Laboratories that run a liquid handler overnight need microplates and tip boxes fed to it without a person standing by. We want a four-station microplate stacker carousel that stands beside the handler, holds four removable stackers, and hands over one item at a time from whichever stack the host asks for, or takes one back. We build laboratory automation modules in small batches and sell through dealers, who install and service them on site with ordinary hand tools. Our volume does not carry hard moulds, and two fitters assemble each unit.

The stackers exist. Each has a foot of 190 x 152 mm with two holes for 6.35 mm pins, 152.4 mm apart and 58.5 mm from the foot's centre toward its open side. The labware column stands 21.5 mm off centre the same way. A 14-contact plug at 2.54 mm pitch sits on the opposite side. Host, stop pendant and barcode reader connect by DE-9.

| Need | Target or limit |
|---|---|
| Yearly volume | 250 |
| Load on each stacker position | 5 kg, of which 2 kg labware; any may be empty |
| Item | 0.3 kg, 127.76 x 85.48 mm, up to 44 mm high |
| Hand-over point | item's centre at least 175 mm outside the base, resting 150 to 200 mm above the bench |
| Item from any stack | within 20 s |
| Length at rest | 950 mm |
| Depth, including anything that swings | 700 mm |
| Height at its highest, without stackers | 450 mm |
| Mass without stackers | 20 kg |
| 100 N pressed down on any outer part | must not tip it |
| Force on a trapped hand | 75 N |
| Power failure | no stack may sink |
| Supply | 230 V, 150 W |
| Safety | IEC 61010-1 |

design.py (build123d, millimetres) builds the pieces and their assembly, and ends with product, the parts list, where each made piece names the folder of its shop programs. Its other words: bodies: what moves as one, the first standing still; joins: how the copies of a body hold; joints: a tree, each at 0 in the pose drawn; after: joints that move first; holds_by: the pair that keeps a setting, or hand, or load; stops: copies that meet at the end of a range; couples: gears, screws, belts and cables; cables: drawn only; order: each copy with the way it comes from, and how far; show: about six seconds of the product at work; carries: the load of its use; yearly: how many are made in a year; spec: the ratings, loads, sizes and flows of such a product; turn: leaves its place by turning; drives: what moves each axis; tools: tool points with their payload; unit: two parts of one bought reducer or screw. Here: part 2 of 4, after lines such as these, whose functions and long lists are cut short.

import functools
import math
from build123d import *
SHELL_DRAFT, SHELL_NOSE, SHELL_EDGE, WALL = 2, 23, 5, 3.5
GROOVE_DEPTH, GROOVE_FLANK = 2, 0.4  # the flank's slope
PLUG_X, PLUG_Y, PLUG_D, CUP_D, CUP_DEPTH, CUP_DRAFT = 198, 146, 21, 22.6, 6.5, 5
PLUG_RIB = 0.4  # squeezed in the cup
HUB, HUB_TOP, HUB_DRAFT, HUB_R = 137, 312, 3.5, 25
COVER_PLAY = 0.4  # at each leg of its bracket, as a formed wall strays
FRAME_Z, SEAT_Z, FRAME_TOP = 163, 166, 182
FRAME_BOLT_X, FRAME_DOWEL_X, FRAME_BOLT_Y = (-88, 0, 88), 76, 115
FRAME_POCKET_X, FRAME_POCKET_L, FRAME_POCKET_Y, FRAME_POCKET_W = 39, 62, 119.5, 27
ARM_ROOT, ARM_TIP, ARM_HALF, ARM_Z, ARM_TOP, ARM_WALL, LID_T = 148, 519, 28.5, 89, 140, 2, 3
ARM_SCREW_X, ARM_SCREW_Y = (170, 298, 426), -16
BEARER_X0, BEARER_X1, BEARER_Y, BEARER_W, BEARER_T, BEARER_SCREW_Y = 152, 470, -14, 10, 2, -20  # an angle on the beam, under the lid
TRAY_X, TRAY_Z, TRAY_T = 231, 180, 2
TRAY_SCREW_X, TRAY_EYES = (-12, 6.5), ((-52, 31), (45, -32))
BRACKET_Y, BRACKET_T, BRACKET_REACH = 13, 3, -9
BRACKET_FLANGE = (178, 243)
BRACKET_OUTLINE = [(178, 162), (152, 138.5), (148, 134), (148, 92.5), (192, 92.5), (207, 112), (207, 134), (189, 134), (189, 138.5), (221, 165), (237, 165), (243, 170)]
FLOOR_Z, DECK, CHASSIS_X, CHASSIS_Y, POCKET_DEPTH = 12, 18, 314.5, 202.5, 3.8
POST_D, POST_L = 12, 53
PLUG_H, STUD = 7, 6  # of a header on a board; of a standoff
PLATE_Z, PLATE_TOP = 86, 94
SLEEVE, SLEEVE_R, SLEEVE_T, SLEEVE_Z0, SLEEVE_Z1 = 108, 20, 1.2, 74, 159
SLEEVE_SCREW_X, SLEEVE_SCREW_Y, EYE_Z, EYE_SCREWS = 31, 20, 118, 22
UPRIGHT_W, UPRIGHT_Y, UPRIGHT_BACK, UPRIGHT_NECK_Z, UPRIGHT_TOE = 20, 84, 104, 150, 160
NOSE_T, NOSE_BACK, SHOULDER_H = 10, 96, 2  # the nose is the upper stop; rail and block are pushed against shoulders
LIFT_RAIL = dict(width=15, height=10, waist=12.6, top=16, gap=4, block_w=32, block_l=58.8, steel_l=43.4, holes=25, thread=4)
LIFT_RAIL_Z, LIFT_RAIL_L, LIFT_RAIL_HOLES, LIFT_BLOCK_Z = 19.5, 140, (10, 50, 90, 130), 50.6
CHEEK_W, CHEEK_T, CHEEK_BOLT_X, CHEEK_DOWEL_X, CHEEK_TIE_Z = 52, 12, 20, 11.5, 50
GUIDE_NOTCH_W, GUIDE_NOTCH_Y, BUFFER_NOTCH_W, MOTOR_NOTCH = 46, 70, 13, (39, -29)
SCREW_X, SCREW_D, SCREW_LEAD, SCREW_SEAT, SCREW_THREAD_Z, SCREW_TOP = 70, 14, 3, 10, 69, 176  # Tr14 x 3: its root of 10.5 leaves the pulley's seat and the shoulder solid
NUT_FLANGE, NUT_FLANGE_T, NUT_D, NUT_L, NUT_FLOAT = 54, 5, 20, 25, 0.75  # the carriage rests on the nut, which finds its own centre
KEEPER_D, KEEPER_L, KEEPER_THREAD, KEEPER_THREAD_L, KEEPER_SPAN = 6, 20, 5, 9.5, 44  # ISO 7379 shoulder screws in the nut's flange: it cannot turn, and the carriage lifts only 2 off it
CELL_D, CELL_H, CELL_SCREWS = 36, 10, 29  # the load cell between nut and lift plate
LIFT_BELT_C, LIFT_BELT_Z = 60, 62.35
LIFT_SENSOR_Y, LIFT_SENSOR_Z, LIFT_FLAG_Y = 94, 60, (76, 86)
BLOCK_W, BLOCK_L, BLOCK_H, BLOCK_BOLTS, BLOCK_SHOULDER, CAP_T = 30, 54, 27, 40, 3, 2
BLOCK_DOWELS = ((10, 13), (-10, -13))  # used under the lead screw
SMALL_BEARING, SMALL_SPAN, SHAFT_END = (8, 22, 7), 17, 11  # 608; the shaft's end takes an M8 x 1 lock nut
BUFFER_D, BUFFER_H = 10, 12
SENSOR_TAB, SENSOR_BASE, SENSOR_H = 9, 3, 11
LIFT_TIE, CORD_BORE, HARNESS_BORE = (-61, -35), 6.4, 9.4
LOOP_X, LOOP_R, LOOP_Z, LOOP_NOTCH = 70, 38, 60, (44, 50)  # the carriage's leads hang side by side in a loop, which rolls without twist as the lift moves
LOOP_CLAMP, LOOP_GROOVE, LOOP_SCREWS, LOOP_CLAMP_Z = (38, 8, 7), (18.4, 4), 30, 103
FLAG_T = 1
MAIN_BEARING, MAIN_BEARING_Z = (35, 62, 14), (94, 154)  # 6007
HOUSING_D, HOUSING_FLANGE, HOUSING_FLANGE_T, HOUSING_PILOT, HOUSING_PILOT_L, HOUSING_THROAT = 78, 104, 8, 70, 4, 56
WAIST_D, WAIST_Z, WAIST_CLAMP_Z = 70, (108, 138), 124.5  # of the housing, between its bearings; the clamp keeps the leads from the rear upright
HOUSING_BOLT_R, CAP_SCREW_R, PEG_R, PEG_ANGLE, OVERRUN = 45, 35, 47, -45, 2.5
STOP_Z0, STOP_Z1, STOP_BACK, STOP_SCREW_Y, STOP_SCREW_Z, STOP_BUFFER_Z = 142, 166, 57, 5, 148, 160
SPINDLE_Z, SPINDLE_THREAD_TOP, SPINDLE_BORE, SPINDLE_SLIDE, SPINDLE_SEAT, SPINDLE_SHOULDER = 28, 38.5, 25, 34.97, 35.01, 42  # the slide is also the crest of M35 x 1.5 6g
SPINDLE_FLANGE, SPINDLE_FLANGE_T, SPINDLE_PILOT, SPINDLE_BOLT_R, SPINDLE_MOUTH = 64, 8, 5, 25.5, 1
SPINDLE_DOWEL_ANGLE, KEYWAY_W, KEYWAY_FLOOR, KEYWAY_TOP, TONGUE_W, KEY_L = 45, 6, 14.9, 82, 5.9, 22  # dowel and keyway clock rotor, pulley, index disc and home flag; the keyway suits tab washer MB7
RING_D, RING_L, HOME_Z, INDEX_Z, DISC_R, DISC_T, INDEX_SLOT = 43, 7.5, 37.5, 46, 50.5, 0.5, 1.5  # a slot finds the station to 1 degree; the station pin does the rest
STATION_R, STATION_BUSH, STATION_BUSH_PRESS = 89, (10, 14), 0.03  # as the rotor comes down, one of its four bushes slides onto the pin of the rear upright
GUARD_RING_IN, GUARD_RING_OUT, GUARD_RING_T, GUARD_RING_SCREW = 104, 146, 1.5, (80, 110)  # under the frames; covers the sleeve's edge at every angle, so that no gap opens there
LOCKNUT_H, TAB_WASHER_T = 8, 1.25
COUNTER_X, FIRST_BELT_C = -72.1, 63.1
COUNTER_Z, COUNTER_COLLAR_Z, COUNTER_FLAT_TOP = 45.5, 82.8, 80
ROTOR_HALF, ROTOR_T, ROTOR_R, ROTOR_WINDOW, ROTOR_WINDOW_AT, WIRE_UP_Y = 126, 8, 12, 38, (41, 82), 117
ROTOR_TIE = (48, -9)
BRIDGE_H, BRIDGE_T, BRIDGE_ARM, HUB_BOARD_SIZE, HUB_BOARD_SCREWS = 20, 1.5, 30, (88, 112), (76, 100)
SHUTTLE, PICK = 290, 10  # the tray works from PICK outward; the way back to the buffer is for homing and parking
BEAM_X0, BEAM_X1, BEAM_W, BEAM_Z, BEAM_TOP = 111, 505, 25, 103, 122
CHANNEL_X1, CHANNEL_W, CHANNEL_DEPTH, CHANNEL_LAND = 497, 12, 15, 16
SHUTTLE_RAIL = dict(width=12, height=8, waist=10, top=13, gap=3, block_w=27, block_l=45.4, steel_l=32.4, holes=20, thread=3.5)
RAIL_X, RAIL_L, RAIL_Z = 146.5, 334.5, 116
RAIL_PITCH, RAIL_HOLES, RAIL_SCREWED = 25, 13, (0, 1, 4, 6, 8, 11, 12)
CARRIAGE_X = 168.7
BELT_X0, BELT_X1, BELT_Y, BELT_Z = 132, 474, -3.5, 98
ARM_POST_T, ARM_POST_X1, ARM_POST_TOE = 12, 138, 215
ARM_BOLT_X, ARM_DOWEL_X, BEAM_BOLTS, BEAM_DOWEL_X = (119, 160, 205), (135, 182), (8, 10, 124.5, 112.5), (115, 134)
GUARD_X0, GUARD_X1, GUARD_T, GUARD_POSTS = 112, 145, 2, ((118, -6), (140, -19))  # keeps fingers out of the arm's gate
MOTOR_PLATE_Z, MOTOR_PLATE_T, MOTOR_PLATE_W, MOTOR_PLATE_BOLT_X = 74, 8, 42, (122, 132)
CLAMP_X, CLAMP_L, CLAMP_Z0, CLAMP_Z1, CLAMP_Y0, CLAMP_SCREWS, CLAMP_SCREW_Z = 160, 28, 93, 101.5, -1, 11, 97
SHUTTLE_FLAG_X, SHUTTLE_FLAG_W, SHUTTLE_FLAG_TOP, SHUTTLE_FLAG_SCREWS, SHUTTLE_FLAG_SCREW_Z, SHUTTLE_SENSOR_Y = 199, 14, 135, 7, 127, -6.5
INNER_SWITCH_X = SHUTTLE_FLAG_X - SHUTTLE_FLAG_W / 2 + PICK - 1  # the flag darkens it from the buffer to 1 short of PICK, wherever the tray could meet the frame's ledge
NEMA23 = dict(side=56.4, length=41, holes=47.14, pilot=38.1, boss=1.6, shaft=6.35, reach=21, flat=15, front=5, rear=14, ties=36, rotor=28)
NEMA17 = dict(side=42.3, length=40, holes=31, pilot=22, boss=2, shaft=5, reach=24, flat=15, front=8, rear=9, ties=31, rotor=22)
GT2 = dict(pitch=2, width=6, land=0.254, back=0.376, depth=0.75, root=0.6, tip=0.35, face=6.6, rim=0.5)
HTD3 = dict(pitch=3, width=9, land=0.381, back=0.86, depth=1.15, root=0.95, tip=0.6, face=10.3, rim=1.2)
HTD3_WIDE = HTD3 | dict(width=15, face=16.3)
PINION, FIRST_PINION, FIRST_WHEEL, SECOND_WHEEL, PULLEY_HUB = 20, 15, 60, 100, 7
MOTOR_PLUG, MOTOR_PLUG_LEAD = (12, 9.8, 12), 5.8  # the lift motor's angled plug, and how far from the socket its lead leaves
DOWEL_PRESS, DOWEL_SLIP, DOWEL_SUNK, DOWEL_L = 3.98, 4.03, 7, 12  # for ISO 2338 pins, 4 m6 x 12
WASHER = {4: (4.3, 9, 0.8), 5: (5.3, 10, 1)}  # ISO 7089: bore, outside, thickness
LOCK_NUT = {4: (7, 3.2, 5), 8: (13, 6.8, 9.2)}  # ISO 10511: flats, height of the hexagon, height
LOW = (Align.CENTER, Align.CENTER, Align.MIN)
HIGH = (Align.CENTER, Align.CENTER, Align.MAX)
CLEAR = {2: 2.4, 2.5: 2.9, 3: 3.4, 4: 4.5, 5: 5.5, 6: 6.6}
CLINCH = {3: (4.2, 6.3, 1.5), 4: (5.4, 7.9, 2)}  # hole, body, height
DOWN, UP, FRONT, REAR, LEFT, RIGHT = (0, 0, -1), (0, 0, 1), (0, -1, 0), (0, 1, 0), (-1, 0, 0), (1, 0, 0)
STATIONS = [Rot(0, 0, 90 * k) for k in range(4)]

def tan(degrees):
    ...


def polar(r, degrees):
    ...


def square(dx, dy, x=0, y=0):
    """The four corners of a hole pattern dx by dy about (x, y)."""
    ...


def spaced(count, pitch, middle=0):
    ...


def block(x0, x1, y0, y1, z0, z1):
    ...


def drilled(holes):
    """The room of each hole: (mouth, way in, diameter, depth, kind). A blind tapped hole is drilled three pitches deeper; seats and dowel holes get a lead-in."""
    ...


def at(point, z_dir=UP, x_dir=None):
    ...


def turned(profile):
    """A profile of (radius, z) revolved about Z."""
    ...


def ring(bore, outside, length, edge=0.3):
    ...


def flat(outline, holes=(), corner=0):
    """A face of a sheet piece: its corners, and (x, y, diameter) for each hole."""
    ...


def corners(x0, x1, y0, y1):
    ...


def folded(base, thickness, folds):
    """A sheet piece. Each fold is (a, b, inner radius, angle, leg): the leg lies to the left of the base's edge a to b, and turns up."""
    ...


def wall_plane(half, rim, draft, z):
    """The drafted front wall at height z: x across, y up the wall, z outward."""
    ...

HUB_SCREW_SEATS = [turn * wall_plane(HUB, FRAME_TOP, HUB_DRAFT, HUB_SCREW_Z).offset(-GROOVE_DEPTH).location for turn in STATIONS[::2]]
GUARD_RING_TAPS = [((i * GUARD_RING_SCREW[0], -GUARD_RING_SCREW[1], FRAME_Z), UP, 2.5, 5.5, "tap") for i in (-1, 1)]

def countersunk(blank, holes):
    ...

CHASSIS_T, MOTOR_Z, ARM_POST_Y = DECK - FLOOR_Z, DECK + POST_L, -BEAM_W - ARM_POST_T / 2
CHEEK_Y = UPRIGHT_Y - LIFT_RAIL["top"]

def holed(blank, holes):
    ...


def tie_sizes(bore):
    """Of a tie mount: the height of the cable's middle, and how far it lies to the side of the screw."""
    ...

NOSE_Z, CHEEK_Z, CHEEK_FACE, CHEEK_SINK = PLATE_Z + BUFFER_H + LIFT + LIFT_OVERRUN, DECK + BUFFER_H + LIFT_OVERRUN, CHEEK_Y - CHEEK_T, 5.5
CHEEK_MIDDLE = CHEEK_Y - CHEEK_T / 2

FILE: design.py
CHEEK_BLOCK_HOLES = [((x, CHEEK_FACE, z), REAR, CLEAR[3], CHEEK_T, "through") for x, z in square(LIFT_RAIL["holes"], LIFT_RAIL["holes"], 0, LIFT_BLOCK_Z)]
CHEEK_SENSOR_TAPS = [((0, CHEEK_FACE, z), REAR, 3, 6.5, "tap") for z in (INDEX_Z + DISC_T / 2, HOME_Z + FLAG_T / 2)]  # the index switch sits on the rear cheek, which is dowelled
CHEEK_TAPS = [((i * CHEEK_BOLT_X, CHEEK_MIDDLE, PLATE_Z), DOWN, 5, 13.5, "tap") for i in (-1, 1)]
CHEEK_DOWELS = [(i * CHEEK_DOWEL_X, CHEEK_MIDDLE) for i in (-1, 1)]
CHEEK_BUFFER_TAP, CHEEK_TIE_TAP = ((0, CHEEK_MIDDLE, PLATE_Z), DOWN, 4, 7.5, "tap"), ((CHEEK_W / 2, CHEEK_MIDDLE, CHEEK_TIE_Z), LEFT, 4, 6, "tap")
CHEEK_HOLES = (CHEEK_BLOCK_HOLES + [(hole[0], REAR, 6.5, CHEEK_SINK, "counterbore") for hole in CHEEK_BLOCK_HOLES] + CHEEK_SENSOR_TAPS + CHEEK_TAPS
               + [CHEEK_BUFFER_TAP, CHEEK_TIE_TAP] + [((*xy, PLATE_Z), DOWN, DOWEL_SLIP, 6, "ream") for xy in CHEEK_DOWELS])


def cheek_blank():
    with BuildPart() as cheek:
        with BuildSketch(Plane.XZ.offset(-CHEEK_Y - SHOULDER_H)) as face:
            with Locations((0, CHEEK_Z)):
                Rectangle(CHEEK_W, PLATE_Z - CHEEK_Z, align=(Align.CENTER, Align.MIN))
            chamfer(face.vertices().group_by(Axis.Y)[0], 6)
        extrude(amount=CHEEK_T + SHOULDER_H)
        add(block(-LIFT_RAIL["block_w"] / 2, CHEEK_W, CHEEK_Y, CHEEK_Y + SHOULDER_H, CHEEK_Z, PLATE_Z), mode=Mode.SUBTRACT)  # leaves a shoulder for the block
    return cheek.part


def make_cheek():
    return holed(cheek_blank(), CHEEK_HOLES)


PLATE_HALF, PLATE_T = SLEEVE - SLEEVE_T, PLATE_TOP - PLATE_Z
CAROUSEL_MOTOR_BOLTS = square(NEMA23["holes"], NEMA23["holes"], COUNTER_X, FIRST_BELT_C)
HOUSING_BOLTS = [polar(HOUSING_BOLT_R, 45 + 90 * k) for k in range(4)]
CHEEK_BOLTS = square(2 * CHEEK_BOLT_X, 2 * CHEEK_MIDDLE)
KEEPERS, CELL_BOLTS = [(SCREW_X, y) for y in spaced(2, KEEPER_SPAN)], [(SCREW_X + i * CELL_SCREWS / 2, 0) for i in (-1, 1)]
LIFT_FLAG_BOLTS = [(SLEEVE_SCREW_X, y) for y in LIFT_FLAG_Y]
SLEEVE_TAPS = [((i * x, y, PLATE_Z + PLATE_T / 2), way, 3, 6.5, "tap") for i in (1, -1) for x, y, way in (
    (PLATE_HALF, -SLEEVE_SCREW_Y, (-i, 0, 0)), (PLATE_HALF, SLEEVE_SCREW_Y, (-i, 0, 0)), (SLEEVE_SCREW_X, -PLATE_HALF, REAR), (SLEEVE_SCREW_X, PLATE_HALF, FRONT))]
LOOP_TAPS = [((x, LOOP_NOTCH[1], PLATE_Z + PLATE_T / 2), FRONT, 3, 6.5, "tap") for x in spaced(2, LOOP_SCREWS, LOOP_X)]
LIFT_PLATE_HOLES = SLEEVE_TAPS + LOOP_TAPS + [((*xy, PLATE_TOP), DOWN, d, PLATE_T, kind) for places, d, kind in (
    ([(0, 0)], HOUSING_PILOT, "bore through"),
    (HOUSING_BOLTS, 6, "tap through"),
    (CHEEK_BOLTS, CLEAR[5], "through"),
    (CHEEK_DOWELS, DOWEL_PRESS, "ream through"),
    (KEEPERS, KEEPER_D + 2 * NUT_FLOAT, "through"),
    (CELL_BOLTS, CLEAR[3], "through"),
    (LIFT_FLAG_BOLTS, 3, "tap through"),
    ([LIFT_TIE], 4, "tap through"),
    ([(COUNTER_X, j * BLOCK_BOLTS / 2) for j in (-1, 1)], 5, "tap through")) for xy in places]
LIFT_WINDOW_AT, LIFT_WINDOW = (-67, -69), (60, 54)  # the rotor lead passes through it


def lift_plate_blank():
    with BuildPart() as plate:
        with BuildSketch(Plane.XY.offset(PLATE_Z)):
            RectangleRounded(2 * PLATE_HALF, 2 * PLATE_HALF, SLEEVE_R - SLEEVE_T)
            with Locations((0, GUIDE_NOTCH_Y + 30), (0, -GUIDE_NOTCH_Y - 30)):
                RectangleRounded(GUIDE_NOTCH_W, 60, 6, mode=Mode.SUBTRACT)
            with Locations((0, GUIDE_NOTCH_Y), (0, -GUIDE_NOTCH_Y)):  # the upper buffers stand in these
                SlotCenterToCenter(2 * (GUIDE_NOTCH_Y - CHEEK_MIDDLE), BUFFER_NOTCH_W, rotation=90, mode=Mode.SUBTRACT)
            with Locations((SCREW_X, 0)):
                Circle(NUT_D / 2 + NUT_FLOAT, mode=Mode.SUBTRACT)
            with Locations(MOTOR_NOTCH):  # the lift motor stands in it
                RectangleRounded(100, 100, 6, align=(Align.MIN, Align.MAX), mode=Mode.SUBTRACT)
            with Locations(LOOP_NOTCH):  # the loop of leads hangs in it
                RectangleRounded(100, 100, 6, align=(Align.MIN, Align.MIN), mode=Mode.SUBTRACT)
            with Locations((COUNTER_X, 0)):
                Circle(9, mode=Mode.SUBTRACT)
            with Locations((COUNTER_X, FIRST_BELT_C)):  # slots to tension the first belt
                SlotOverall(NEMA23["pilot"] + 3.4, NEMA23["pilot"] + 0.4, rotation=90, mode=Mode.SUBTRACT)
            with Locations(CAROUSEL_MOTOR_BOLTS):
                SlotOverall(CLEAR[4] + 3, CLEAR[4], rotation=90, mode=Mode.SUBTRACT)
            with Locations(LIFT_WINDOW_AT):
                RectangleRounded(*LIFT_WINDOW, 12, mode=Mode.SUBTRACT)
        extrude(amount=PLATE_T)
    return plate.part


def make_lift_plate():
    return holed(lift_plate_blank(), LIFT_PLATE_HOLES)


SLEEVE_PLACE = at((SLEEVE, 0, 0), LEFT, FRONT)


def sleeve_sheet():
    x, row, leg = SLEEVE - SLEEVE_R, PLATE_Z + PLATE_T / 2, SLEEVE - SLEEVE_R - 0.3
    base = flat(corners(-x, x, SLEEVE_Z0, SLEEVE_Z1), [(j * SLEEVE_SCREW_Y, row, CLEAR[3]) for j in (-1, 1)] + [(0, EYE_Z, 9)] + [(0, EYE_Z + j * EYE_SCREWS / 2, CLEAR[3]) for j in (-1, 1)])
    legs = [flat(corners(*sorted((i * x, i * (x + leg))), SLEEVE_Z0, SLEEVE_Z1), [(i * (2 * x - SLEEVE_SCREW_X), row, CLEAR[3])]) for i in (1, -1)]
    radius = SLEEVE_R - SLEEVE_T
    return base, SLEEVE_T, [((x, SLEEVE_Z1), (x, SLEEVE_Z0), radius, 90, legs[0]), ((-x, SLEEVE_Z0), (-x, SLEEVE_Z1), radius, 90, legs[1])]


def make_sleeve_half():
    return folded(*sleeve_sheet())


def lift_flag_sheet():
    """Hangs under the lift plate: the sheet's y is the product's -y."""
    fold, drop, w = 1.5 * FLAG_T - LIFT_SENSOR_Y, PLATE_Z - 2 * FLAG_T - LIFT_SENSOR_Z + 3, 7
    blade = UPRIGHT_W / 2 + 7 - SLEEVE_SCREW_X
    base = flat(corners(-w, w, fold, 5 - LIFT_FLAG_Y[0]), [(0, -y, CLEAR[3]) for y in LIFT_FLAG_Y])
    leg = flat([(-w, fold), (-w, fold - drop + 6), (blade, fold - drop + 6), (blade, fold - drop), (w, fold - drop), (w, fold)])
    return base, FLAG_T, [((w, fold), (-w, fold), FLAG_T, 90, leg)]


def make_lift_flag():
    return folded(*lift_flag_sheet())


def block_face(bore):
    with BuildSketch() as face:
        RectangleRounded(BLOCK_W, BLOCK_L, 5)
        Circle(bore / 2, mode=Mode.SUBTRACT)
        with GridLocations(0, BLOCK_BOLTS, 1, 2):  # slots to tension the second belt
            SlotOverall(CLEAR[5] + 4, CLEAR[5] + 1, mode=Mode.SUBTRACT)
    return face.sketch


BLOCK_THROAT = 18.5
BLOCK_HOLES = [((0, 0, BLOCK_H), DOWN, SMALL_BEARING[1], BLOCK_H - BLOCK_SHOULDER, "bore")] + [((*xy, 0), UP, DOWEL_SLIP, 8, "ream") for xy in BLOCK_DOWELS]


def bearing_block_blank():
    with BuildPart() as housing:
        extrude(block_face(BLOCK_THROAT), amount=BLOCK_H)
    return housing.part


def make_bearing_block():
    return holed(bearing_block_blank(), BLOCK_HOLES)


def make_block_cap():
    return folded(block_face(BLOCK_THROAT), CAP_T, [])


OUTER_SPACER = ring(BLOCK_THROAT, SMALL_BEARING[1] - 0.1, SMALL_SPAN - SMALL_BEARING[2])
INNER_SPACER = ring(8.1, 11.5, SMALL_SPAN - SMALL_BEARING[2])


def make_outer_spacer():
    return turned(OUTER_SPACER)


def make_inner_spacer():
    return turned(INNER_SPACER)


# ======== Carousel

HOUSING_Z, HOUSING_TOP, ROTOR_TOP = PLATE_TOP - HOUSING_PILOT_L, MAIN_BEARING_Z[1] + MAIN_BEARING[2], FRAME_TOP + ROTOR_T
HOUSING_PROFILE = [
    (HOUSING_THROAT / 2, HOUSING_Z), (HOUSING_PILOT / 2 - 0.53, HOUSING_Z), (HOUSING_PILOT / 2 - 0.03, HOUSING_Z + 0.5), (HOUSING_PILOT / 2 - 0.03, PLATE_TOP),
    (HOUSING_FLANGE / 2, PLATE_TOP), (HOUSING_FLANGE / 2, PLATE_TOP + HOUSING_FLANGE_T), (HOUSING_D / 2, PLATE_TOP + HOUSING_FLANGE_T), (HOUSING_D / 2, HOUSING_TOP - 0.5), (HOUSING_D / 2 - 0.5, HOUSING_TOP),
    (MAIN_BEARING[1] / 2 + 0.7, HOUSING_TOP), (MAIN_BEARING[1] / 2, HOUSING_TOP - 0.7), (MAIN_BEARING[1] / 2, MAIN_BEARING_Z[0]), (HOUSING_THROAT / 2, MAIN_BEARING_Z[0])]
CAP_TAPS = [((*polar(CAP_SCREW_R, 90 * k), HOUSING_TOP), DOWN, 3, 7.5, "tap") for k in range(4)]
STOP_TAPS = [((HOUSING_D / 2, j * STOP_SCREW_Y, STOP_SCREW_Z), LEFT, 4, (HOUSING_D - MAIN_BEARING[1]) / 2 + 1.2, "tap through") for j in (-1, 1)]
WAIST_TAP = ((0, WAIST_D / 2, WAIST_CLAMP_Z), FRONT, 4, (WAIST_D - MAIN_BEARING[1]) / 2 + 1.2, "tap through")
HOUSING_HOLES = CAP_TAPS + STOP_TAPS + [WAIST_TAP] + [((*xy, PLATE_TOP + HOUSING_FLANGE_T), DOWN, CLEAR[6], HOUSING_FLANGE_T, "through") for xy in HOUSING_BOLTS]


def make_housing():
    with BuildPart() as housing:
        add(turned(HOUSING_PROFILE))
        add(turned(corners(WAIST_D / 2, HOUSING_D, *WAIST_Z)), mode=Mode.SUBTRACT)
        add(drilled(HOUSING_HOLES), mode=Mode.SUBTRACT)
    return housing.part


STOP_ANGLE = -PEG_ANGLE - OVERRUN
STOP_WAY, STOP_FACE = Vector(*polar(1, STOP_ANGLE - 90)), Vector(polar(1, STOP_ANGLE))  # the post's way as it meets a buffer, and across it
STOP_ROOT = STOP_FACE * PEG_R + STOP_WAY * (POST_D / 2 + BUFFER_H)
STOP_BUFFER_TAPS = [((STOP_ROOT.X, j * STOP_ROOT.Y, STOP_BUFFER_Z), (STOP_WAY.X, j * STOP_WAY.Y, 0), 4, 7.5, "tap") for j in (1, -1)]
STOP_BLOCK_HOLES = STOP_BUFFER_TAPS + [((STOP_BACK, y, z), LEFT, CLEAR[4], STOP_BACK - HOUSING_D / 2 + 1, "through") for (_, y, z), *_ in STOP_TAPS]


def stop_block_blank():
    """Sits on the barrel of the housing, and turns both buffers square to the post."""
    tip, heel = STOP_ROOT + STOP_FACE * (BUFFER_D / 2 + 1), STOP_ROOT - STOP_FACE * 2 * BUFFER_D
    back = tip + STOP_WAY * (STOP_BACK - tip.X) / STOP_WAY.X
    with BuildPart() as stop:
        with BuildSketch(Plane.XY.offset(STOP_Z0)):
            Polygon(*[(v.X, -v.Y) for v in (heel, tip, back)], *[(v.X, v.Y) for v in (back, tip, heel)], align=None)
            Circle(HOUSING_D / 2, mode=Mode.SUBTRACT)
        extrude(amount=STOP_Z1 - STOP_Z0)
    return stop.part


def make_stop_block():
    return holed(stop_block_blank(), STOP_BLOCK_HOLES)


def housing_cap_face():
    with BuildSketch() as face:
        Circle(HOUSING_D / 2)
        Circle(HOUSING_THROAT / 2, mode=Mode.SUBTRACT)
        with PolarLocations(CAP_SCREW_R, 4):
            Circle(CLEAR[3] / 2, mode=Mode.SUBTRACT)
    return face.sketch


def make_housing_cap():
    return folded(housing_cap_face(), CAP_T, [])


BEARING_GAP = MAIN_BEARING_Z[1] - MAIN_BEARING_Z[0] - MAIN_BEARING[2]
BEARING_SPACER = ring(HOUSING_THROAT, MAIN_BEARING[1] - 0.1, BEARING_GAP, 0.5)
SPINDLE_SPACER = ring(MAIN_BEARING[0] + 0.1, RING_D, BEARING_GAP, 0.5)  # the locknut clamps through it, not through the balls
SPINDLE_RING = ring(MAIN_BEARING[0] + 0.1, RING_D, RING_L)


def make_bearing_spacer():
    return turned(BEARING_SPACER)


def make_spindle_spacer():
    return turned(SPINDLE_SPACER)


def make_spindle_ring():
    return turned(SPINDLE_RING)


SPINDLE_FLANGE_Z, SPINDLE_TOP, SEAT_R = FRAME_TOP - SPINDLE_FLANGE_T, FRAME_TOP + SPINDLE_PILOT, MAIN_BEARING[0] / 2
SPINDLE_PROFILE = [
    (SPINDLE_BORE / 2 + SPINDLE_MOUTH, SPINDLE_Z), (SEAT_R - 1, SPINDLE_Z), (SPINDLE_SLIDE / 2, SPINDLE_Z + 1), (SPINDLE_SLIDE / 2, MAIN_BEARING_Z[1] - 2), (SPINDLE_SEAT / 2, MAIN_BEARING_Z[1] - 1), (SPINDLE_SEAT / 2, HOUSING_TOP),
    (SPINDLE_SHOULDER / 2, HOUSING_TOP), (SPINDLE_SHOULDER / 2, SPINDLE_FLANGE_Z), (SPINDLE_FLANGE / 2, SPINDLE_FLANGE_Z), (SPINDLE_FLANGE / 2, FRAME_TOP),
    (SPINDLE_SLIDE / 2, FRAME_TOP), (SPINDLE_SLIDE / 2, SPINDLE_TOP - 0.7), (SPINDLE_SLIDE / 2 - 0.7, SPINDLE_TOP),
    (SPINDLE_BORE / 2 + SPINDLE_MOUTH, SPINDLE_TOP), (SPINDLE_BORE / 2, SPINDLE_TOP - SPINDLE_MOUTH), (SPINDLE_BORE / 2, SPINDLE_Z + SPINDLE_MOUTH)]
SPINDLE_BOLTS = [polar(SPINDLE_BOLT_R, 15 + 60 * k) for k in range(6)]
SPINDLE_DOWEL = polar(SPINDLE_BOLT_R, SPINDLE_DOWEL_ANGLE)
SPINDLE_HOLES = [((*xy, FRAME_TOP), DOWN, 5, SPINDLE_FLANGE_T, "tap through") for xy in SPINDLE_BOLTS] + [((*SPINDLE_DOWEL, FRAME_TOP), DOWN, DOWEL_PRESS, SPINDLE_FLANGE_T, "ream through")]


def keyway_face():
    """Runs out of the lower end; its x is the spindle's z."""
    with BuildSketch() as face:
        with Locations((SPINDLE_Z, 0)):
            SlotOverall(2 * (KEYWAY_TOP - SPINDLE_Z), KEYWAY_W)
    return face.sketch


def make_spindle():
    with BuildPart() as spindle:
        add(holed(turned(SPINDLE_PROFILE), SPINDLE_HOLES))
        extrude(Plane((KEYWAY_FLOOR, 0, 0), x_dir=UP, z_dir=RIGHT) * keyway_face(), amount=SEAT_R, mode=Mode.SUBTRACT)
    return spindle.part


COUNTER_SEAT_Z, COUNTER_NUT_Z = PLATE_TOP + BLOCK_SHOULDER, PLATE_TOP + BLOCK_H
COUNTER_TOP, COUNTER_R, FLAT = COUNTER_NUT_Z + SHAFT_END, 3.99, 0.5
COUNTER_PROFILE = [(0, COUNTER_Z), (3.5, COUNTER_Z), (COUNTER_R, COUNTER_Z + 0.5), (COUNTER_R, COUNTER_COLLAR_Z), (5.5, COUNTER_COLLAR_Z), (5.5, COUNTER_SEAT_Z), (4, COUNTER_SEAT_Z),
                   (4, COUNTER_TOP - 0.7), (3.3, COUNTER_TOP), (0, COUNTER_TOP)]


def make_countershaft():
    with BuildPart() as shaft:
        add(turned(COUNTER_PROFILE))
        add(block(-5, FLAT - COUNTER_R, -4, 4, COUNTER_Z, COUNTER_FLAT_TOP), mode=Mode.SUBTRACT)  # flat for the set screws
    return shaft.part


SENSOR_ANGLE = math.degrees(math.atan2(CHEEK_FACE - 8.5, -SENSOR_TAB))


def keyed_bore():
    """Fits the spindle, with a tongue in its keyway."""
    with BuildSketch() as bore:
        Circle(SEAT_R + 0.1)
        with Locations((KEYWAY_FLOOR + 0.2, 0)):
            Rectangle(SEAT_R, TONGUE_W, align=(Align.MIN, Align.CENTER), mode=Mode.SUBTRACT)
    return bore.sketch


def index_disc_face():
    with BuildSketch() as face:
        Circle(DISC_R)
        add(keyed_bore(), mode=Mode.SUBTRACT)
        with PolarLocations(DISC_R, 4, SENSOR_ANGLE):
            Rectangle(10, INDEX_SLOT, mode=Mode.SUBTRACT)
    return face.sketch


def home_flag_face():
    with BuildSketch() as face:
        Circle(26)
        Rectangle(DISC_R - 0.2, 8, rotation=SENSOR_ANGLE + 180, align=(Align.MIN, Align.CENTER))
        add(keyed_bore(), mode=Mode.SUBTRACT)
    return face.sketch


def make_index_disc():
    return folded(index_disc_face(), DISC_T, [])


def make_home_flag():
    return folded(home_flag_face(), FLAG_T, [])


def at_stations(places):
    return [tuple((turn * Pos(*xy)).position)[:2] for turn in STATIONS for xy in places]

FRAME_BOLTS = at_stations([(x, -FRAME_BOLT_Y) for x in FRAME_BOLT_X])
FRAME_DOWELS = at_stations([(i * FRAME_DOWEL_X, -FRAME_BOLT_Y) for i in (-1, 1)])
STATION_BUSHES = at_stations([(0, STATION_R)])
ROTOR_HOLES = [((*xy, FRAME_TOP), UP, d, ROTOR_T, kind) for places, d, kind in (
    (FRAME_BOLTS + SPINDLE_BOLTS, CLEAR[5], "through"),
    (FRAME_DOWELS + [SPINDLE_DOWEL], DOWEL_SLIP, "ream through"),
    ([(0, 0)], MAIN_BEARING[0], "bore through"),
    (STATION_BUSHES, STATION_BUSH[1], "bore through"),
    ([polar(PEG_R, PEG_ANGLE)], CLEAR[4], "through"),
    ([ROTOR_TIE], 4, "tap through"),
    (square(*HUB_BOARD_SCREWS), 3, "tap through")) for xy in places]


def rotor_plate_blank():
    with BuildPart() as plate:
        with BuildSketch(Plane.XY.offset(FRAME_TOP)):
            RectangleRounded(2 * ROTOR_HALF, 2 * ROTOR_HALF, ROTOR_R)
            with Locations(at_stations([(i * ROTOR_WINDOW_AT[0], -ROTOR_WINDOW_AT[1]) for i in (-1, 1)])):
                Circle(ROTOR_WINDOW / 2, mode=Mode.SUBTRACT)
            with PolarLocations(0, 4), Locations((0, -WIRE_UP_Y - 10)), GridLocations(2 * FRAME_POCKET_X, 0, 2, 1):  # the socket leads rise here
                RectangleRounded(FRAME_POCKET_L - 6, 34, 7, mode=Mode.SUBTRACT)
        extrude(amount=ROTOR_T)
    return plate.part


def make_rotor_plate():
    return holed(rotor_plate_blank(), ROTOR_HOLES)


GUARD_RING_BOLTS = at_stations([mouth[:2] for mouth, *_ in GUARD_RING_TAPS])
GUARD_RING_HOLES = [((*xy, GUARD_RING_T), DOWN, CLEAR[2.5], GUARD_RING_T, "through") for xy in GUARD_RING_BOLTS]


def guard_ring_face():
    with BuildSketch() as face:
        Circle(GUARD_RING_OUT)
        Circle(GUARD_RING_IN, mode=Mode.SUBTRACT)
    return face.sketch


def make_guard_ring():
    """Drawn upside down."""
    return countersunk(folded(guard_ring_face(), GUARD_RING_T, []), GUARD_RING_HOLES)


BRIDGE_TOP = ROTOR_TOP + BRIDGE_H + BRIDGE_T


def cover_bracket_sheet():
    """A bridge over the spindle, drawn upside down; the two screws draw the hub cover onto its legs."""
    inside = wall_plane(HUB, FRAME_TOP, HUB_DRAFT, BRIDGE_TOP - 2 * BRIDGE_T).offset(-GROOVE_DEPTH - WALL - COVER_PLAY)
    y = -inside.origin.Y - 2 * BRIDGE_T
    drop = (Vector(0, -y, BRIDGE_TOP - 2 * BRIDGE_T) - HUB_SCREW_SEATS[0].position).dot(inside.y_dir)
    w, a, b = BRIDGE_ARM / 2, HUB_BOARD_SIZE[0] / 2, HUB_BOARD_SIZE[1] / 2
    half = [(w, -y), (w, -b - 25), (a, -b), (a, b), (w, b + 25), (w, y)]
    base = flat(half + [(-px, -py) for px, py in half], [(*xy, CLEAR[3]) for xy in square(*HUB_BOARD_SCREWS)]
                + [(0, j * STATION_R, STATION_BUSH[1]) for j in (-1, 1)])  # the station pin rises through these
    legs = [flat(corners(-w, w, *sorted((j * y, j * (y + drop + 7)))), [(0, j * (y + drop), CLINCH[3][0])]) for j in (1, -1)]
    return base, BRIDGE_T, [((-w, y), (w, y), BRIDGE_T, 90 - HUB_DRAFT, legs[0]), ((w, -y), (-w, -y), BRIDGE_T, 90 - HUB_DRAFT, legs[1])]


def make_cover_bracket():
    return folded(*cover_bracket_sheet())


# ======== Arm and shuttle

ARM_POST_FACE = -BEAM_W - ARM_POST_T
BEAM_TAPS = [((x, -BEAM_W, z), REAR, 4, 9.5, "tap") for x, z in square(*BEAM_BOLTS)]
BEAM_DOWELS = [((x, -BEAM_W, BEAM_BOLTS[3]), REAR, DOWEL_PRESS, 8, "ream") for x in BEAM_DOWEL_X]
ARM_POST_HOLES = ([((x, ARM_POST_FACE, z), REAR, CLEAR[4], ARM_POST_T, "through") for (x, _, z), *_ in BEAM_TAPS]
                  + [((x, ARM_POST_FACE, z), REAR, DOWEL_SLIP, ARM_POST_T, "ream through") for (x, _, z), *_ in BEAM_DOWELS]
                  + [((x, ARM_POST_Y, DECK), UP, 6, 12, "tap") for x in ARM_BOLT_X] + [((x, ARM_POST_Y, DECK), UP, DOWEL_SLIP, 8, "ream") for x in ARM_DOWEL_X])


def arm_post_blank():
    with BuildPart() as post:
        with BuildSketch(Plane.XZ.offset(BEAM_W)) as side:
            Polygon((BEAM_X0, DECK), (ARM_POST_TOE, DECK), (ARM_POST_TOE, DECK + 18), (ARM_POST_X1, DECK + 50), (ARM_POST_X1, BEAM_TOP), (BEAM_X0, BEAM_TOP), align=None)
            fillet([v for v in side.vertices() if abs(v.Y - DECK - 50) < 0.1], 8)
            with Locations([(x, MOTOR_PLATE_Z + MOTOR_PLATE_T / 2) for x in MOTOR_PLATE_BOLT_X]):  # slots to tension the belt
                SlotOverall(CLEAR[4] + 2.5, CLEAR[4], mode=Mode.SUBTRACT)
        extrude(amount=ARM_POST_T)
    return post.part


def make_arm_post():
    return holed(arm_post_blank(), ARM_POST_HOLES)


SHUTTLE_STOP_X = (CARRIAGE_X - (SHUTTLE_RAIL["block_l"] + BUFFER_D) / 2, CARRIAGE_X + SHUTTLE + (SHUTTLE_RAIL["block_l"] + BUFFER_D) / 2)
RAIL_HOLE_X = [RAIL_L / 2 + (k - (RAIL_HOLES - 1) / 2) * RAIL_PITCH for k in range(RAIL_HOLES)]
RAIL_TAPS = [((RAIL_X + RAIL_HOLE_X[k], 0, RAIL_Z), FRONT, 3, 5.5, "tap") for k in RAIL_SCREWED]
SHUTTLE_STOP_TAPS = [((x, 0, RAIL_Z), FRONT, 4, 7.5, "tap") for x in SHUTTLE_STOP_X]
SHUTTLE_SENSOR_TAPS = [((x + SENSOR_TAB, SHUTTLE_SENSOR_Y, BEAM_TOP), DOWN, 3, 6.5, "tap") for x in (INNER_SWITCH_X, SHUTTLE_FLAG_X + SHUTTLE)]
IDLER_TAP = [((BELT_X1, BELT_Y, BEAM_Z), UP, 3, 8, "tap")]
COVER_TAPS = [((x, ARM_SCREW_Y, BEAM_Z), UP, 4, 7.5, "tap") for x in ARM_SCREW_X]
BEARER_TAPS = [((x, BEARER_SCREW_Y, BEAM_TOP), DOWN, 3, 5.5, "tap") for x in ARM_SCREW_X]
GUARD_TAPS = [((*xy, BEAM_TOP), DOWN, 3, 7, "tap") for xy in GUARD_POSTS]
BEAM_HOLES = BEAM_TAPS + BEAM_DOWELS + RAIL_TAPS + SHUTTLE_STOP_TAPS + SHUTTLE_SENSOR_TAPS + IDLER_TAP + COVER_TAPS + BEARER_TAPS + GUARD_TAPS


def beam_blank():
    with BuildPart() as beam:
        add(block(BEAM_X0, BEAM_X1, -BEAM_W, 0, BEAM_Z, BEAM_TOP))
        with BuildSketch(Plane.XZ.offset(BEAM_W)):
            for x0, x1 in zip(ARM_SCREW_X, (*ARM_SCREW_X[1:], CHANNEL_X1 + CHANNEL_LAND / 2)):  # a land is left at each screw of the cover
                with Locations(((x0 + x1) / 2, (BEAM_Z + BEAM_TOP) / 2)):
                    SlotOverall(x1 - x0 - CHANNEL_LAND, CHANNEL_W)
        extrude(amount=-CHANNEL_DEPTH, mode=Mode.SUBTRACT)
    return beam.part


def make_beam():
    return holed(beam_blank(), BEAM_HOLES)


def gate_guard_face():
    return flat(corners(GUARD_X0, GUARD_X1, -ARM_HALF, ARM_HALF), [(*xy, CLEAR[3]) for xy in GUARD_POSTS], 2)


def make_gate_guard():
    return folded(gate_guard_face(), GUARD_T, [])


MOTOR_PLATE_TOP = MOTOR_PLATE_Z + MOTOR_PLATE_T
SHUTTLE_MOTOR_HOLES = [((*xy, MOTOR_PLATE_Z), UP, CLEAR[3], MOTOR_PLATE_T, "through") for xy in square(NEMA17["holes"], NEMA17["holes"], BELT_X0, BELT_Y)]
MOTOR_PLATE_TAPS = [((x, -BEAM_W, MOTOR_PLATE_Z + MOTOR_PLATE_T / 2), REAR, 4, 7, "tap") for x in MOTOR_PLATE_BOLT_X]
MOTOR_PLATE_HOLES = SHUTTLE_MOTOR_HOLES + MOTOR_PLATE_TAPS + [((BELT_X0, BELT_Y, MOTOR_PLATE_Z), UP, NEMA17["pilot"] + 0.1, MOTOR_PLATE_T, "bore through")]


def motor_plate_blank():
    with BuildPart() as plate:
        with BuildSketch(Plane.XY.offset(MOTOR_PLATE_Z)), Locations((BELT_X0, BELT_Y)):
            RectangleRounded(MOTOR_PLATE_W, 2 * (BEAM_W + BELT_Y), 3)
        extrude(amount=MOTOR_PLATE_T)
    return plate.part


def make_motor_plate():
    return holed(motor_plate_blank(), MOTOR_PLATE_HOLES)


BRACKET = at((0, BRACKET_Y + BRACKET_T, 0), FRONT, RIGHT)  # the sheet's x and y are the product's x and z
CARRIAGE_BOLTS = square(SHUTTLE_RAIL["holes"], SHUTTLE_RAIL["holes"], CARRIAGE_X, RAIL_Z)
CLAMP_BOLTS = [(CLAMP_X + i * CLAMP_SCREWS / 2, CLAMP_SCREW_Z) for i in (-1, 1)]
BRACKET_HOLES = ([((SHUTTLE_FLAG_X + i * SHUTTLE_FLAG_SCREWS / 2, SHUTTLE_FLAG_SCREW_Z, 0), UP, 3, BRACKET_T, "tap through") for i in (-1, 1)]
                 + [((TRAY_X + x, TRAY_Z - TRAY_T, BRACKET_Y + BRACKET_T), FRONT, 2.5, BRACKET_T, "tap through") for x in TRAY_SCREW_X])


def tray_bracket_sheet():
    fold, (x0, x1) = TRAY_Z - TRAY_T - 2 * BRACKET_T, BRACKET_FLANGE
    base = flat([(x0, fold), *BRACKET_OUTLINE, (x1, fold)], [(*xy, CLEAR[3]) for xy in CARRIAGE_BOLTS + CLAMP_BOLTS])
    return base, BRACKET_T, [((x0, fold), (x1, fold), BRACKET_T, 90, flat(corners(x0, x1, fold, fold + BRACKET_Y - BRACKET_T - BRACKET_REACH)))]


def make_tray_bracket():
    return holed(folded(*tray_bracket_sheet()), BRACKET_HOLES)


def shuttle_flag_sheet():
    """Reaches over the beam, drawn upside down: the sheet's y is the product's -y."""
    w, y0, y1, top = SHUTTLE_FLAG_W / 2, 2 * FLAG_T - BRACKET_Y, -SHUTTLE_SENSOR_Y - 1.5 * FLAG_T, SHUTTLE_FLAG_TOP - 2 * FLAG_T
    row = y0 - top + SHUTTLE_FLAG_SCREW_Z
    foot = flat(corners(-w, w, row - 5, y0), [(i * SHUTTLE_FLAG_SCREWS / 2, row, CLEAR[3]) for i in (-1, 1)])
    return flat(corners(-w, w, y0, y1)), FLAG_T, [((-w, y1), (w, y1), FLAG_T, 90, flat(corners(-w, w, y1, y1 + 4))), ((w, y0), (-w, y0), FLAG_T, 90, foot)]


def make_shuttle_flag():
    return folded(*shuttle_flag_sheet())


def pitch_radius(belt, teeth):
    return teeth * belt["pitch"] / (2 * math.pi)


BELT_LINE = BELT_Y + pitch_radius(GT2, PINION)
CLAMP_SLIT, CLAMP_SLIT_Y, CLAMP_FLOOR = 0.8, BELT_LINE + 0.05, BELT_Z - GT2["width"] / 2 - 0.3
CLAMP_TAPS = [((x, BRACKET_Y, z), FRONT, 3, 5.8, "tap") for x, z in CLAMP_BOLTS]
CLAMP_TEETH = [((x, BELT_LINE - 0.4, CLAMP_Z1), DOWN, 1.4, CLAMP_Z1 - CLAMP_FLOOR, "blind") for x in spaced(CLAMP_L // GT2["pitch"], GT2["pitch"], CLAMP_X)]  # seven for each end of the belt


def belt_clamp_blank():
    with BuildPart() as clamp:
        add(block(CLAMP_X - CLAMP_L / 2, CLAMP_X + CLAMP_L / 2, CLAMP_Y0, BRACKET_Y, CLAMP_Z0, CLAMP_Z1))
    return clamp.part


def make_belt_clamp():
    with BuildPart() as clamp:
        add(holed(belt_clamp_blank(), CLAMP_TAPS + CLAMP_TEETH))
        with Locations((CLAMP_X, CLAMP_SLIT_Y, CLAMP_FLOOR)):
            Box(2 * CLAMP_L, CLAMP_SLIT, CLAMP_L, align=LOW, mode=Mode.SUBTRACT)
    return clamp.part


# ======== Bought parts

def hexagon(flats, z0, z1):
    with BuildPart() as prism:
        with BuildSketch(Plane.XY.offset(z0)):
            RegularPolygon(flats / 2, 6, major_radius=False)
        extrude(amount=z1 - z0)
    return prism.part


def shank(d, length):
    return [(0, -length), (0.39 * d, -length), (d / 2, 0.11 * d - length), (d / 2, 0)]


@functools.cache
def make_cap_screw(d, length):
    """ISO 4762."""
    head, key = {3: (5.5, 2.5), 4: (7, 3), 5: (8.5, 4), 6: (10, 5)}[d]
    with BuildPart() as screw:
        add(turned(shank(d, length) + [(head / 2, 0), (head / 2, 0.9 * d), (head / 2 - 0.1 * d, d), (0, d)]))
        add(hexagon(key, 0.45 * d, d), mode=Mode.SUBTRACT)
    return screw.part


def domed(d, length, head, rim, crown, height):
    with BuildPart() as screw:
        with BuildSketch(Plane.XZ):
            with BuildLine():
                Polyline((crown / 2, height), (0, height), *shank(d, length), (head / 2, 0), (head / 2, rim))
                RadiusArc((head / 2, rim), (crown / 2, height), -0.55 * head)
            make_face()
        revolve(axis=Axis.Z)
    return screw.part


@functools.cache
def make_button_screw(d, length):
    """ISO 7380."""
    with BuildPart() as screw:
        add(domed(d, length, 1.9 * d, 0.1 * d, 0.9 * d, 0.55 * d))
        add(hexagon({3: 2, 4: 2.5}[d], 0.2 * d, d), mode=Mode.SUBTRACT)
    return screw.part


def cross_recess(d, top):
    with BuildPart() as cross:
        with Locations((0, 0, top)), PolarLocations(0, 2, angular_range=180):
            Box(d, 0.25 * d, 0.9 * d)
    return cross.part


@functools.cache
def make_pan_screw(d, length):
    """ISO 7045."""
    head, height = {2: (4, 1.6), 3: (5.6, 2.4), 4: (8, 3.1)}[d]
    with BuildPart() as screw:
        add(domed(d, length, head, 0.45 * height, 0.55 * head, height))
        add(cross_recess(d, height), mode=Mode.SUBTRACT)
    return screw.part


@functools.cache
def make_flat_screw(d, length, head):
    """ISO 7046."""
    with BuildPart() as screw:
        add(turned(shank(d, length)[:3] + [(d / 2, (d - head) / 2), (head / 2, 0), (0, 0)]))
        add(cross_recess(d, 0), mode=Mode.SUBTRACT)
    return screw.part


@functools.cache
def make_set_screw(d, length):
    """ISO 4026."""
    with BuildPart() as screw:
        add(turned(shank(d, length) + [(0, 0)]))
        add(hexagon(d / 2, -d / 2, 0), mode=Mode.SUBTRACT)
    return screw.part


def make_keeper_screw():
    """ISO 7379; its shoulder seats on z = 0."""
    r, head, top = KEEPER_D / 2, 5, KEEPER_L + 4.5
    with BuildPart() as screw:
        add(turned(shank(KEEPER_THREAD, KEEPER_THREAD_L) + [(r, 0), (r, KEEPER_L), (head, KEEPER_L), (head, top - 0.5), (head - 0.5, top), (0, top)]))
        add(hexagon(3, top - 2.5, top), mode=Mode.SUBTRACT)
    return screw.part


def make_nut(d, flats, height):
    with BuildPart() as nut:
        add(hexagon(flats, 0, height))
        add(turned([(d / 2, 0), (flats / 2, 0), (0.6 * flats, 0.06 * flats), (0.6 * flats, height - 0.06 * flats), (flats / 2, height), (d / 2, height)]), mode=Mode.INTERSECT)
    return nut.part


def make_lock_nut(d):
    """ISO 10511."""
    flats, steel, height = LOCK_NUT[d]
    with BuildPart() as nut:
        add([make_nut(d, flats, steel), turned([(d / 2, steel), (0.47 * flats, steel), (0.4 * flats, height), (d / 2, height)])])
    return nut.part


def make_washer(d):
    bore, outside, thickness = WASHER[d]
    return turned(corners(bore / 2, outside / 2, 0, thickness))


TOOTHED_T, TERMINAL_T, TIE_T = 0.5, 0.8, 1.5


def make_toothed_washer():
    """DIN 6797 A, M4, pressed flat."""
    with BuildPart() as washer:
        Cylinder(4, TOOTHED_T, align=LOW)
        Hole(2.15)
        with PolarLocations(4, 8):
            Box(1.8, 1, 2, mode=Mode.SUBTRACT)
    return washer.part


def make_clinch_nut(d):
    hole, body, height = CLINCH[d]
    return turned([(d / 2, -0.9), (hole / 2, -0.9), (hole / 2, 0), (body / 2, 0), (body / 2, height), (d / 2, height)])


def make_locknut():
    """KM 7."""
    with BuildPart() as nut:
        add(turned([(SPINDLE_SLIDE / 2, 0), (26, 0), (26, LOCKNUT_H - 2), (22, LOCKNUT_H), (SPINDLE_SLIDE / 2, LOCKNUT_H)]))
        with PolarLocations(26, 4):
            Box(4, 5, 20, mode=Mode.SUBTRACT)
    return nut.part


def make_tab_washer():
    """MB 7, with one tab bent down into the locknut."""
    with BuildPart() as washer:
        with BuildSketch():
            Circle(22)
            with PolarLocations(23, 13):
                Rectangle(5, 4.8)
            add(keyed_bore(), mode=Mode.SUBTRACT)
        extrude(amount=TAB_WASHER_T)
        add(block(25.5 - TAB_WASHER_T, 25.5, -2.4, 2.4, -4, 0))
    return washer.part


def make_key():
    """DIN 6885 B, upright, its inner face on x = 0."""
    with BuildPart() as key:
        Box(KEYWAY_W, KEYWAY_W, KEY_L, align=(Align.MIN, Align.CENTER, Align.MIN))
        chamfer(key.edges(), 0.3)
    return key.part


def make_dowel(d=4, length=DOWEL_L):
    edge = d / 10
    return turned([(0, 0), (d / 2 - edge, 0), (d / 2, edge), (d / 2, length - edge), (d / 2 - edge, length), (0, length)])


def make_station_bush():
    return turned(ring(STATION_BUSH[0], STATION_BUSH[1] + STATION_BUSH_PRESS, ROTOR_T, 0.5))


def make_standoff(length, flats=5.5, d=3):
    with BuildPart() as standoff:
        add([hexagon(flats, 0, length), turned(shank(d, STUD) + [(0, 0)])])
        with Locations((0, 0, length)):
            Hole(d / 2, min(8, length - 1))
    return standoff.part


def make_bearing_ring(size, outer):
    bore, outside, width = size
    split_at = bore + 0.32 * (outside - bore)
    return turned(ring(split_at + 0.1, outside, width, 0.4) if outer else ring(bore, split_at, width, 0.4))


FOOT_THREAD_Z, FOOT_TOP = 7, 24


def make_foot():
    with BuildPart() as foot:
        add(turned([(0, 0), (18, 0), (18, 3), (8, 4), (4, 4), (4, FOOT_TOP - 0.7), (3.3, FOOT_TOP), (0, FOOT_TOP)]))
        add(hexagon(13, 4, FOOT_THREAD_Z))
    return foot.part


def make_buffer():
    return turned(shank(4, 6) + [(BUFFER_D / 2, 0), (BUFFER_D / 2, BUFFER_H - 0.5), (BUFFER_D / 2 - 0.5, BUFFER_H), (0, BUFFER_H)])


def make_plug():
    floor = CUP_D / 2 - CUP_DEPTH * tan(CUP_DRAFT)
    rib = [(floor + z * tan(CUP_DRAFT) + proud, z) for z, proud in ((0.3, 0), (2.5, PLUG_RIB), (3.2, PLUG_RIB), (4, 0))]
    return turned([(floor - 2, 0), (floor - 0.3, 0), *rib, (PLUG_D / 2, 4), (PLUG_D / 2, CUP_DEPTH - 0.4), (PLUG_D / 2 - 0.4, CUP_DEPTH),
                   (0, CUP_DEPTH), (0, CUP_DEPTH - 2), (floor - 2, CUP_DEPTH - 2)])


def make_tie_mount(bore):
    """A screw-down saddle with its cable tie; the cable runs along x, to the side of the screw."""
    height, aside = tie_sizes(bore)
    with BuildPart() as mount:
        add(block(-5, 5, -5, aside, 0, TIE_T))
        with BuildSketch(Plane.YZ), Locations((aside, height)):
            Circle(height)
        extrude(amount=2.5, both=True)
        add(drilled([((-6, aside, height), RIGHT, bore, 12, "through"), ((0, 0, 0), UP, CLEAR[4], 2, "through")]), mode=Mode.SUBTRACT)
    return mount.part


def make_loop_clamp():
    """A bridge that presses a row of leads onto z = 0; they run along y."""
    with BuildPart() as clamp:
        Box(*LOOP_CLAMP, align=LOW)
        Box(LOOP_GROOVE[0], LOOP_CLAMP[1], LOOP_GROOVE[1], align=LOW, mode=Mode.SUBTRACT)
        with GridLocations(LOOP_SCREWS, 0, 2, 1):
            Hole(CLEAR[3] / 2)
    return clamp.part


def make_ring_terminal():
    with BuildPart() as terminal:
        Cylinder(4, TERMINAL_T, align=LOW)
        add([block(-10, 0, -2, 2, 0, TERMINAL_T), block(-17, -9, -2, 2, 0, 4)])
        Hole(2.15)
    return terminal.part


def motor_holes(m):
    places = square(m["holes"], m["holes"])
    if m is NEMA17:
        return [((*xy, 0), DOWN, 3, 4.5, "blind") for xy in places]
    return [((*xy, 0), DOWN, 5.1, m["front"], "through") for xy in places] + [((*xy, -m["front"]), DOWN, 10, m["length"], "through") for xy in places]


def motor_ties(m):
    return drilled([((*xy, -m["front"]), DOWN, 3, m["length"] - m["front"] - m["rear"], "through") for xy in square(m["ties"], m["ties"])])


def make_motor_caps(m):
    """A stepper's two end caps and the ties between them; its flange lies on z = 0, the body below."""
    with BuildPart() as caps:
        with BuildSketch() as outline:
            Rectangle(m["side"], m["side"])
            chamfer(outline.vertices(), 4)
        extrude(amount=-m["length"])
        add(block(-40, 40, -40, 40, m["rear"] - m["length"], -m["front"]), mode=Mode.SUBTRACT)
        add(motor_ties(m))
        Cylinder(m["pilot"] / 2, m["boss"], align=LOW)
        add(block(-6, 6, -m["side"] / 2 - 4, 0, 2 - m["length"], 8 - m["length"]))  # socket for the lead
        add(drilled([((0, 0, m["boss"]), DOWN, m["shaft"] + 0.1, m["boss"] + m["length"] - 3, "blind")] + motor_holes(m)), mode=Mode.SUBTRACT)
    return caps.part


def make_motor_plug(m):
    """Sits on the socket, and turns the lead toward the flange."""
    with BuildPart() as plug:
        with Locations((0, -m["side"] / 2 - 4, 2 - m["length"])):
            Box(*MOTOR_PLUG, align=(Align.CENTER, Align.MAX, Align.MIN))
        chamfer(plug.edges().filter_by(Axis.X).group_by(Axis.Y)[0].sort_by(Axis.Z)[0], 3)
    return plug.part


def make_motor_stator(m):
    with BuildPart() as stator:
        with BuildSketch(Plane.XY.offset(-m["front"])) as outline:
            Rectangle(m["side"], m["side"])
            chamfer(outline.vertices(), 6 if m is NEMA17 else 13)
            Circle(m["rotor"] / 2 + 0.2, mode=Mode.SUBTRACT)
        extrude(amount=m["front"] + m["rear"] - m["length"])
        add(motor_ties(m) + drilled(motor_holes(m)), mode=Mode.SUBTRACT)
    return stator.part


def make_motor_shaft(m):
    r, core, top, bottom = m["shaft"] / 2, m["rotor"] / 2, -m["front"] - 0.1, m["rear"] - m["length"] + 0.1
    with BuildPart() as shaft:
        add(turned([(0, 4 - m["length"]), (r, 4 - m["length"]), (r, bottom), (core, bottom), (core, top), (r, top), (r, m["reach"] - 0.4), (r - 0.4, m["reach"]), (0, m["reach"])]))
        add(block(r - FLAT, 5, -5, 5, m["reach"] - m["flat"], m["reach"]), mode=Mode.SUBTRACT)
    return shaft.part


def make_rail(r, length, holes):
    """Along x from 0, its underside on z = 0."""
    with BuildPart() as rail:
        add(block(0, length, -r["width"] / 2, r["width"] / 2, 0, r["height"]))
        with Locations((length / 2, 0, 0.7 * r["height"])), GridLocations(0, r["width"], 1, 2):
            Box(length, r["width"] - r["waist"], 0.25 * r["height"], mode=Mode.SUBTRACT)
        with Locations([(x, 0, r["height"]) for x in holes]):
            CounterBoreHole(1.75, 3, 4.5)
    return rail.part


def make_rail_block(r):
    with BuildPart() as carriage:
        add(block(-r["steel_l"] / 2, r["steel_l"] / 2, -r["block_w"] / 2, r["block_w"] / 2, r["gap"], r["top"]))
        add(block(-r["block_l"] / 2, r["block_l"] / 2, 0.5 - r["block_w"] / 2, r["block_w"] / 2 - 0.5, r["gap"], r["top"] - 0.5))
        with Locations((0, 0, 0)):
            Box(2 * r["block_l"], r["width"] + 0.1, r["height"] + 0.05, align=LOW, mode=Mode.SUBTRACT)
        with Locations((0, 0, 0.7 * r["height"])), GridLocations(0, r["width"] + 0.1, 1, 2):
            Box(r["block_l"], r["width"] - r["waist"], 0.25 * r["height"] - 0.1)
        with Locations((0, 0, r["top"])), GridLocations(r["holes"], r["holes"], 2, 2):
            Hole(1.5, r["thread"])
    return carriage.part


SCREW_FOOT, SCREW_SHOULDER = DECK + BLOCK_SHOULDER - SHAFT_END, DECK + BLOCK_H


def make_lead_screw():
    seat, r = SCREW_SEAT / 2, SCREW_D / 2
    with BuildPart() as screw:
        add(turned([(0, SCREW_FOOT), (3.4, SCREW_FOOT), (4, SCREW_FOOT + 0.6), (4, SCREW_SHOULDER), (seat, SCREW_SHOULDER), (seat, SCREW_THREAD_Z), (r, SCREW_THREAD_Z + 1),
                    (r, SCREW_TOP - 1.5), (r - 1.5, SCREW_TOP), (0, SCREW_TOP)]))
        add(block(seat - FLAT, 6, -5, 5, SCREW_SHOULDER + 4, SCREW_SHOULDER + 12), mode=Mode.SUBTRACT)
    return screw.part


def make_lead_nut():
    with BuildPart() as nut:
        add(turned([(SCREW_D / 2, 0), (NUT_FLANGE / 2, 0), (NUT_FLANGE / 2, NUT_FLANGE_T), (NUT_D / 2, NUT_FLANGE_T), (NUT_D / 2, NUT_L - 1), (NUT_D / 2 - 1, NUT_L), (SCREW_D / 2, NUT_L)]))
        Box(CELL_D, NUT_FLANGE, NUT_L, align=LOW, mode=Mode.INTERSECT)
        with GridLocations(0, KEEPER_SPAN, 1, 2):
            Hole(KEEPER_THREAD / 2)
    return nut.part


def make_load_cell():
    """A ring that stands on z = 0 and is screwed on from above."""
    with BuildPart() as cell:
        add(turned(ring(NUT_D + 2 * NUT_FLOAT, CELL_D, CELL_H, 0.5)))
        with Locations((0, 0, CELL_H)), GridLocations(CELL_SCREWS, 0, 2, 1):
            Hole(1.5, 5)
    return cell.part


class Belt:
    """An endless toothed belt round two pulleys, the first at the origin and the second on the x axis."""

    def __init__(self, form, first, second, centres):
        self.form, self.centres = form, centres
        self.r1, self.r2 = pitch_radius(form, first), pitch_radius(form, second)
        self.lean = math.asin((self.r1 - self.r2) / centres)
        self.run, self.wrap = centres * math.cos(self.lean), self.r2 * (math.pi - 2 * self.lean)
        self.length = 2 * self.run + self.wrap + self.r1 * (math.pi + 2 * self.lean)
        self.teeth = round(self.length / form["pitch"])
        self.step = self.length / self.teeth

    def point(self, s, h):
        """s along the pitch line, clockwise from the top of the first pulley, and h outside it."""
        top, s = math.pi / 2 - self.lean, s % self.length
        if s < self.run:
            return (self.r1 + h) * math.cos(top) + s * math.sin(top), (self.r1 + h) * math.sin(top) - s * math.cos(top)
        if (s := s - self.run) < self.wrap:
            return self.centres + (self.r2 + h) * math.cos(top - s / self.r2), (self.r2 + h) * math.sin(top - s / self.r2)
        if (s := s - self.wrap) < self.run:
            return self.centres + (self.r2 + h) * math.cos(top) - s * math.sin(top), -(self.r2 + h) * math.sin(top) - s * math.cos(top)
        turn = -top - (s - self.run) / self.r1
        return (self.r1 + h) * math.cos(turn), (self.r1 + h) * math.sin(turn)

    def phase(self, second):
        """The angle of a groove of the first or second pulley that a tooth lies in."""
        middle = self.run + self.wrap / 2 if second else (self.length + 2 * self.run + self.wrap) / 2
        x, y = self.point((middle // self.step + 0.5) * self.step, 0)
        return math.degrees(math.atan2(y, x - second * self.centres))


FAST_BELT, SLOW_BELT = Belt(HTD3, FIRST_WHEEL, FIRST_PINION, FIRST_BELT_C), Belt(HTD3_WIDE, SECOND_WHEEL, PINION, -COUNTER_X)
LIFT_BELT, SHUTTLE_BELT = Belt(HTD3, PINION, PINION, LIFT_BELT_C), Belt(GT2, PINION, PINION, BELT_X1 - BELT_X0)


def make_belt(belt):
    f = belt.form
    tooth = [(-f["root"], 0), (-f["tip"], f["depth"]), (f["tip"], f["depth"]), (f["root"], 0)]
    inside = [belt.point((k + 0.5) * belt.step + u, -f["land"] - depth) for k in range(belt.teeth) for u, depth in tooth]
    a, b = belt.point(0, f["back"]), belt.point(belt.run, f["back"])
    with BuildPart() as loop:
        with BuildLine() as back:
            Line(a, b)
            ThreePointArc(b, (belt.centres + belt.r2 + f["back"], 0), (b[0], -b[1]))
            Line((b[0], -b[1]), (a[0], -a[1]))
            ThreePointArc((a[0], -a[1]), (-belt.r1 - f["back"], 0), a)
        extrude(Pos(0, 0, -f["width"] / 2) * Face(back.wire(), [Wire.make_polygon(inside)]), amount=f["width"], dir=UP)
    return loop.part


def make_pulley(form, teeth, bore, phase, hub, hub_l, fixing, flanges):
    """The middle of its teeth lies on z = 0, the hub and the first flange below, the set screw or keyway toward +x. Without a hub, the set screw lies under the teeth."""
    r, half = pitch_radius(form, teeth) - form["land"] - 0.02, form["face"] / 2 + (form["rim"] if flanges else 0)
    groove = [(-form["root"] - 0.08, 0), (-form["tip"] - 0.12, form["depth"] + 0.06), (form["tip"] + 0.12, form["depth"] + 0.06), (form["root"] + 0.08, 0)]
    outline = [polar(r - depth, phase + 360 * k / teeth + math.degrees(u / pitch_radius(form, teeth))) for k in range(teeth) for u, depth in groove]
    with BuildPart() as pulley:
        extrude(Face(Wire.make_polygon([(*xy, -half) for xy in outline])), amount=2 * half, dir=UP)
        for z in (-half, half - form["rim"])[:flanges]:
            with Locations((0, 0, z)):
                Cylinder(r + 1.9, form["rim"], align=LOW)
        if hub:
            with Locations((0, 0, -half)):
                Cylinder(hub / 2, hub_l, align=HIGH)
        if fixing == "key":
            Box(KEYWAY_FLOOR + KEYWAY_W + 0.2, KEYWAY_W, 2 * hub, align=(Align.MIN, Align.CENTER, Align.CENTER), mode=Mode.SUBTRACT)
        if fixing == "screw":
            add(drilled([((0, 0, -half - hub_l / 2 if hub else 0), RIGHT, 3, 2 * r, "through")]), mode=Mode.SUBTRACT)
        Hole(bore / 2)
    return pulley.part


IDLER_FOOT = 4.2


def make_idler_race():
    return turned([(1.5, -IDLER_FOOT), (3.45, -IDLER_FOOT), (3.45, BEAM_Z - BELT_Z), (1.5, BEAM_Z - BELT_Z)])
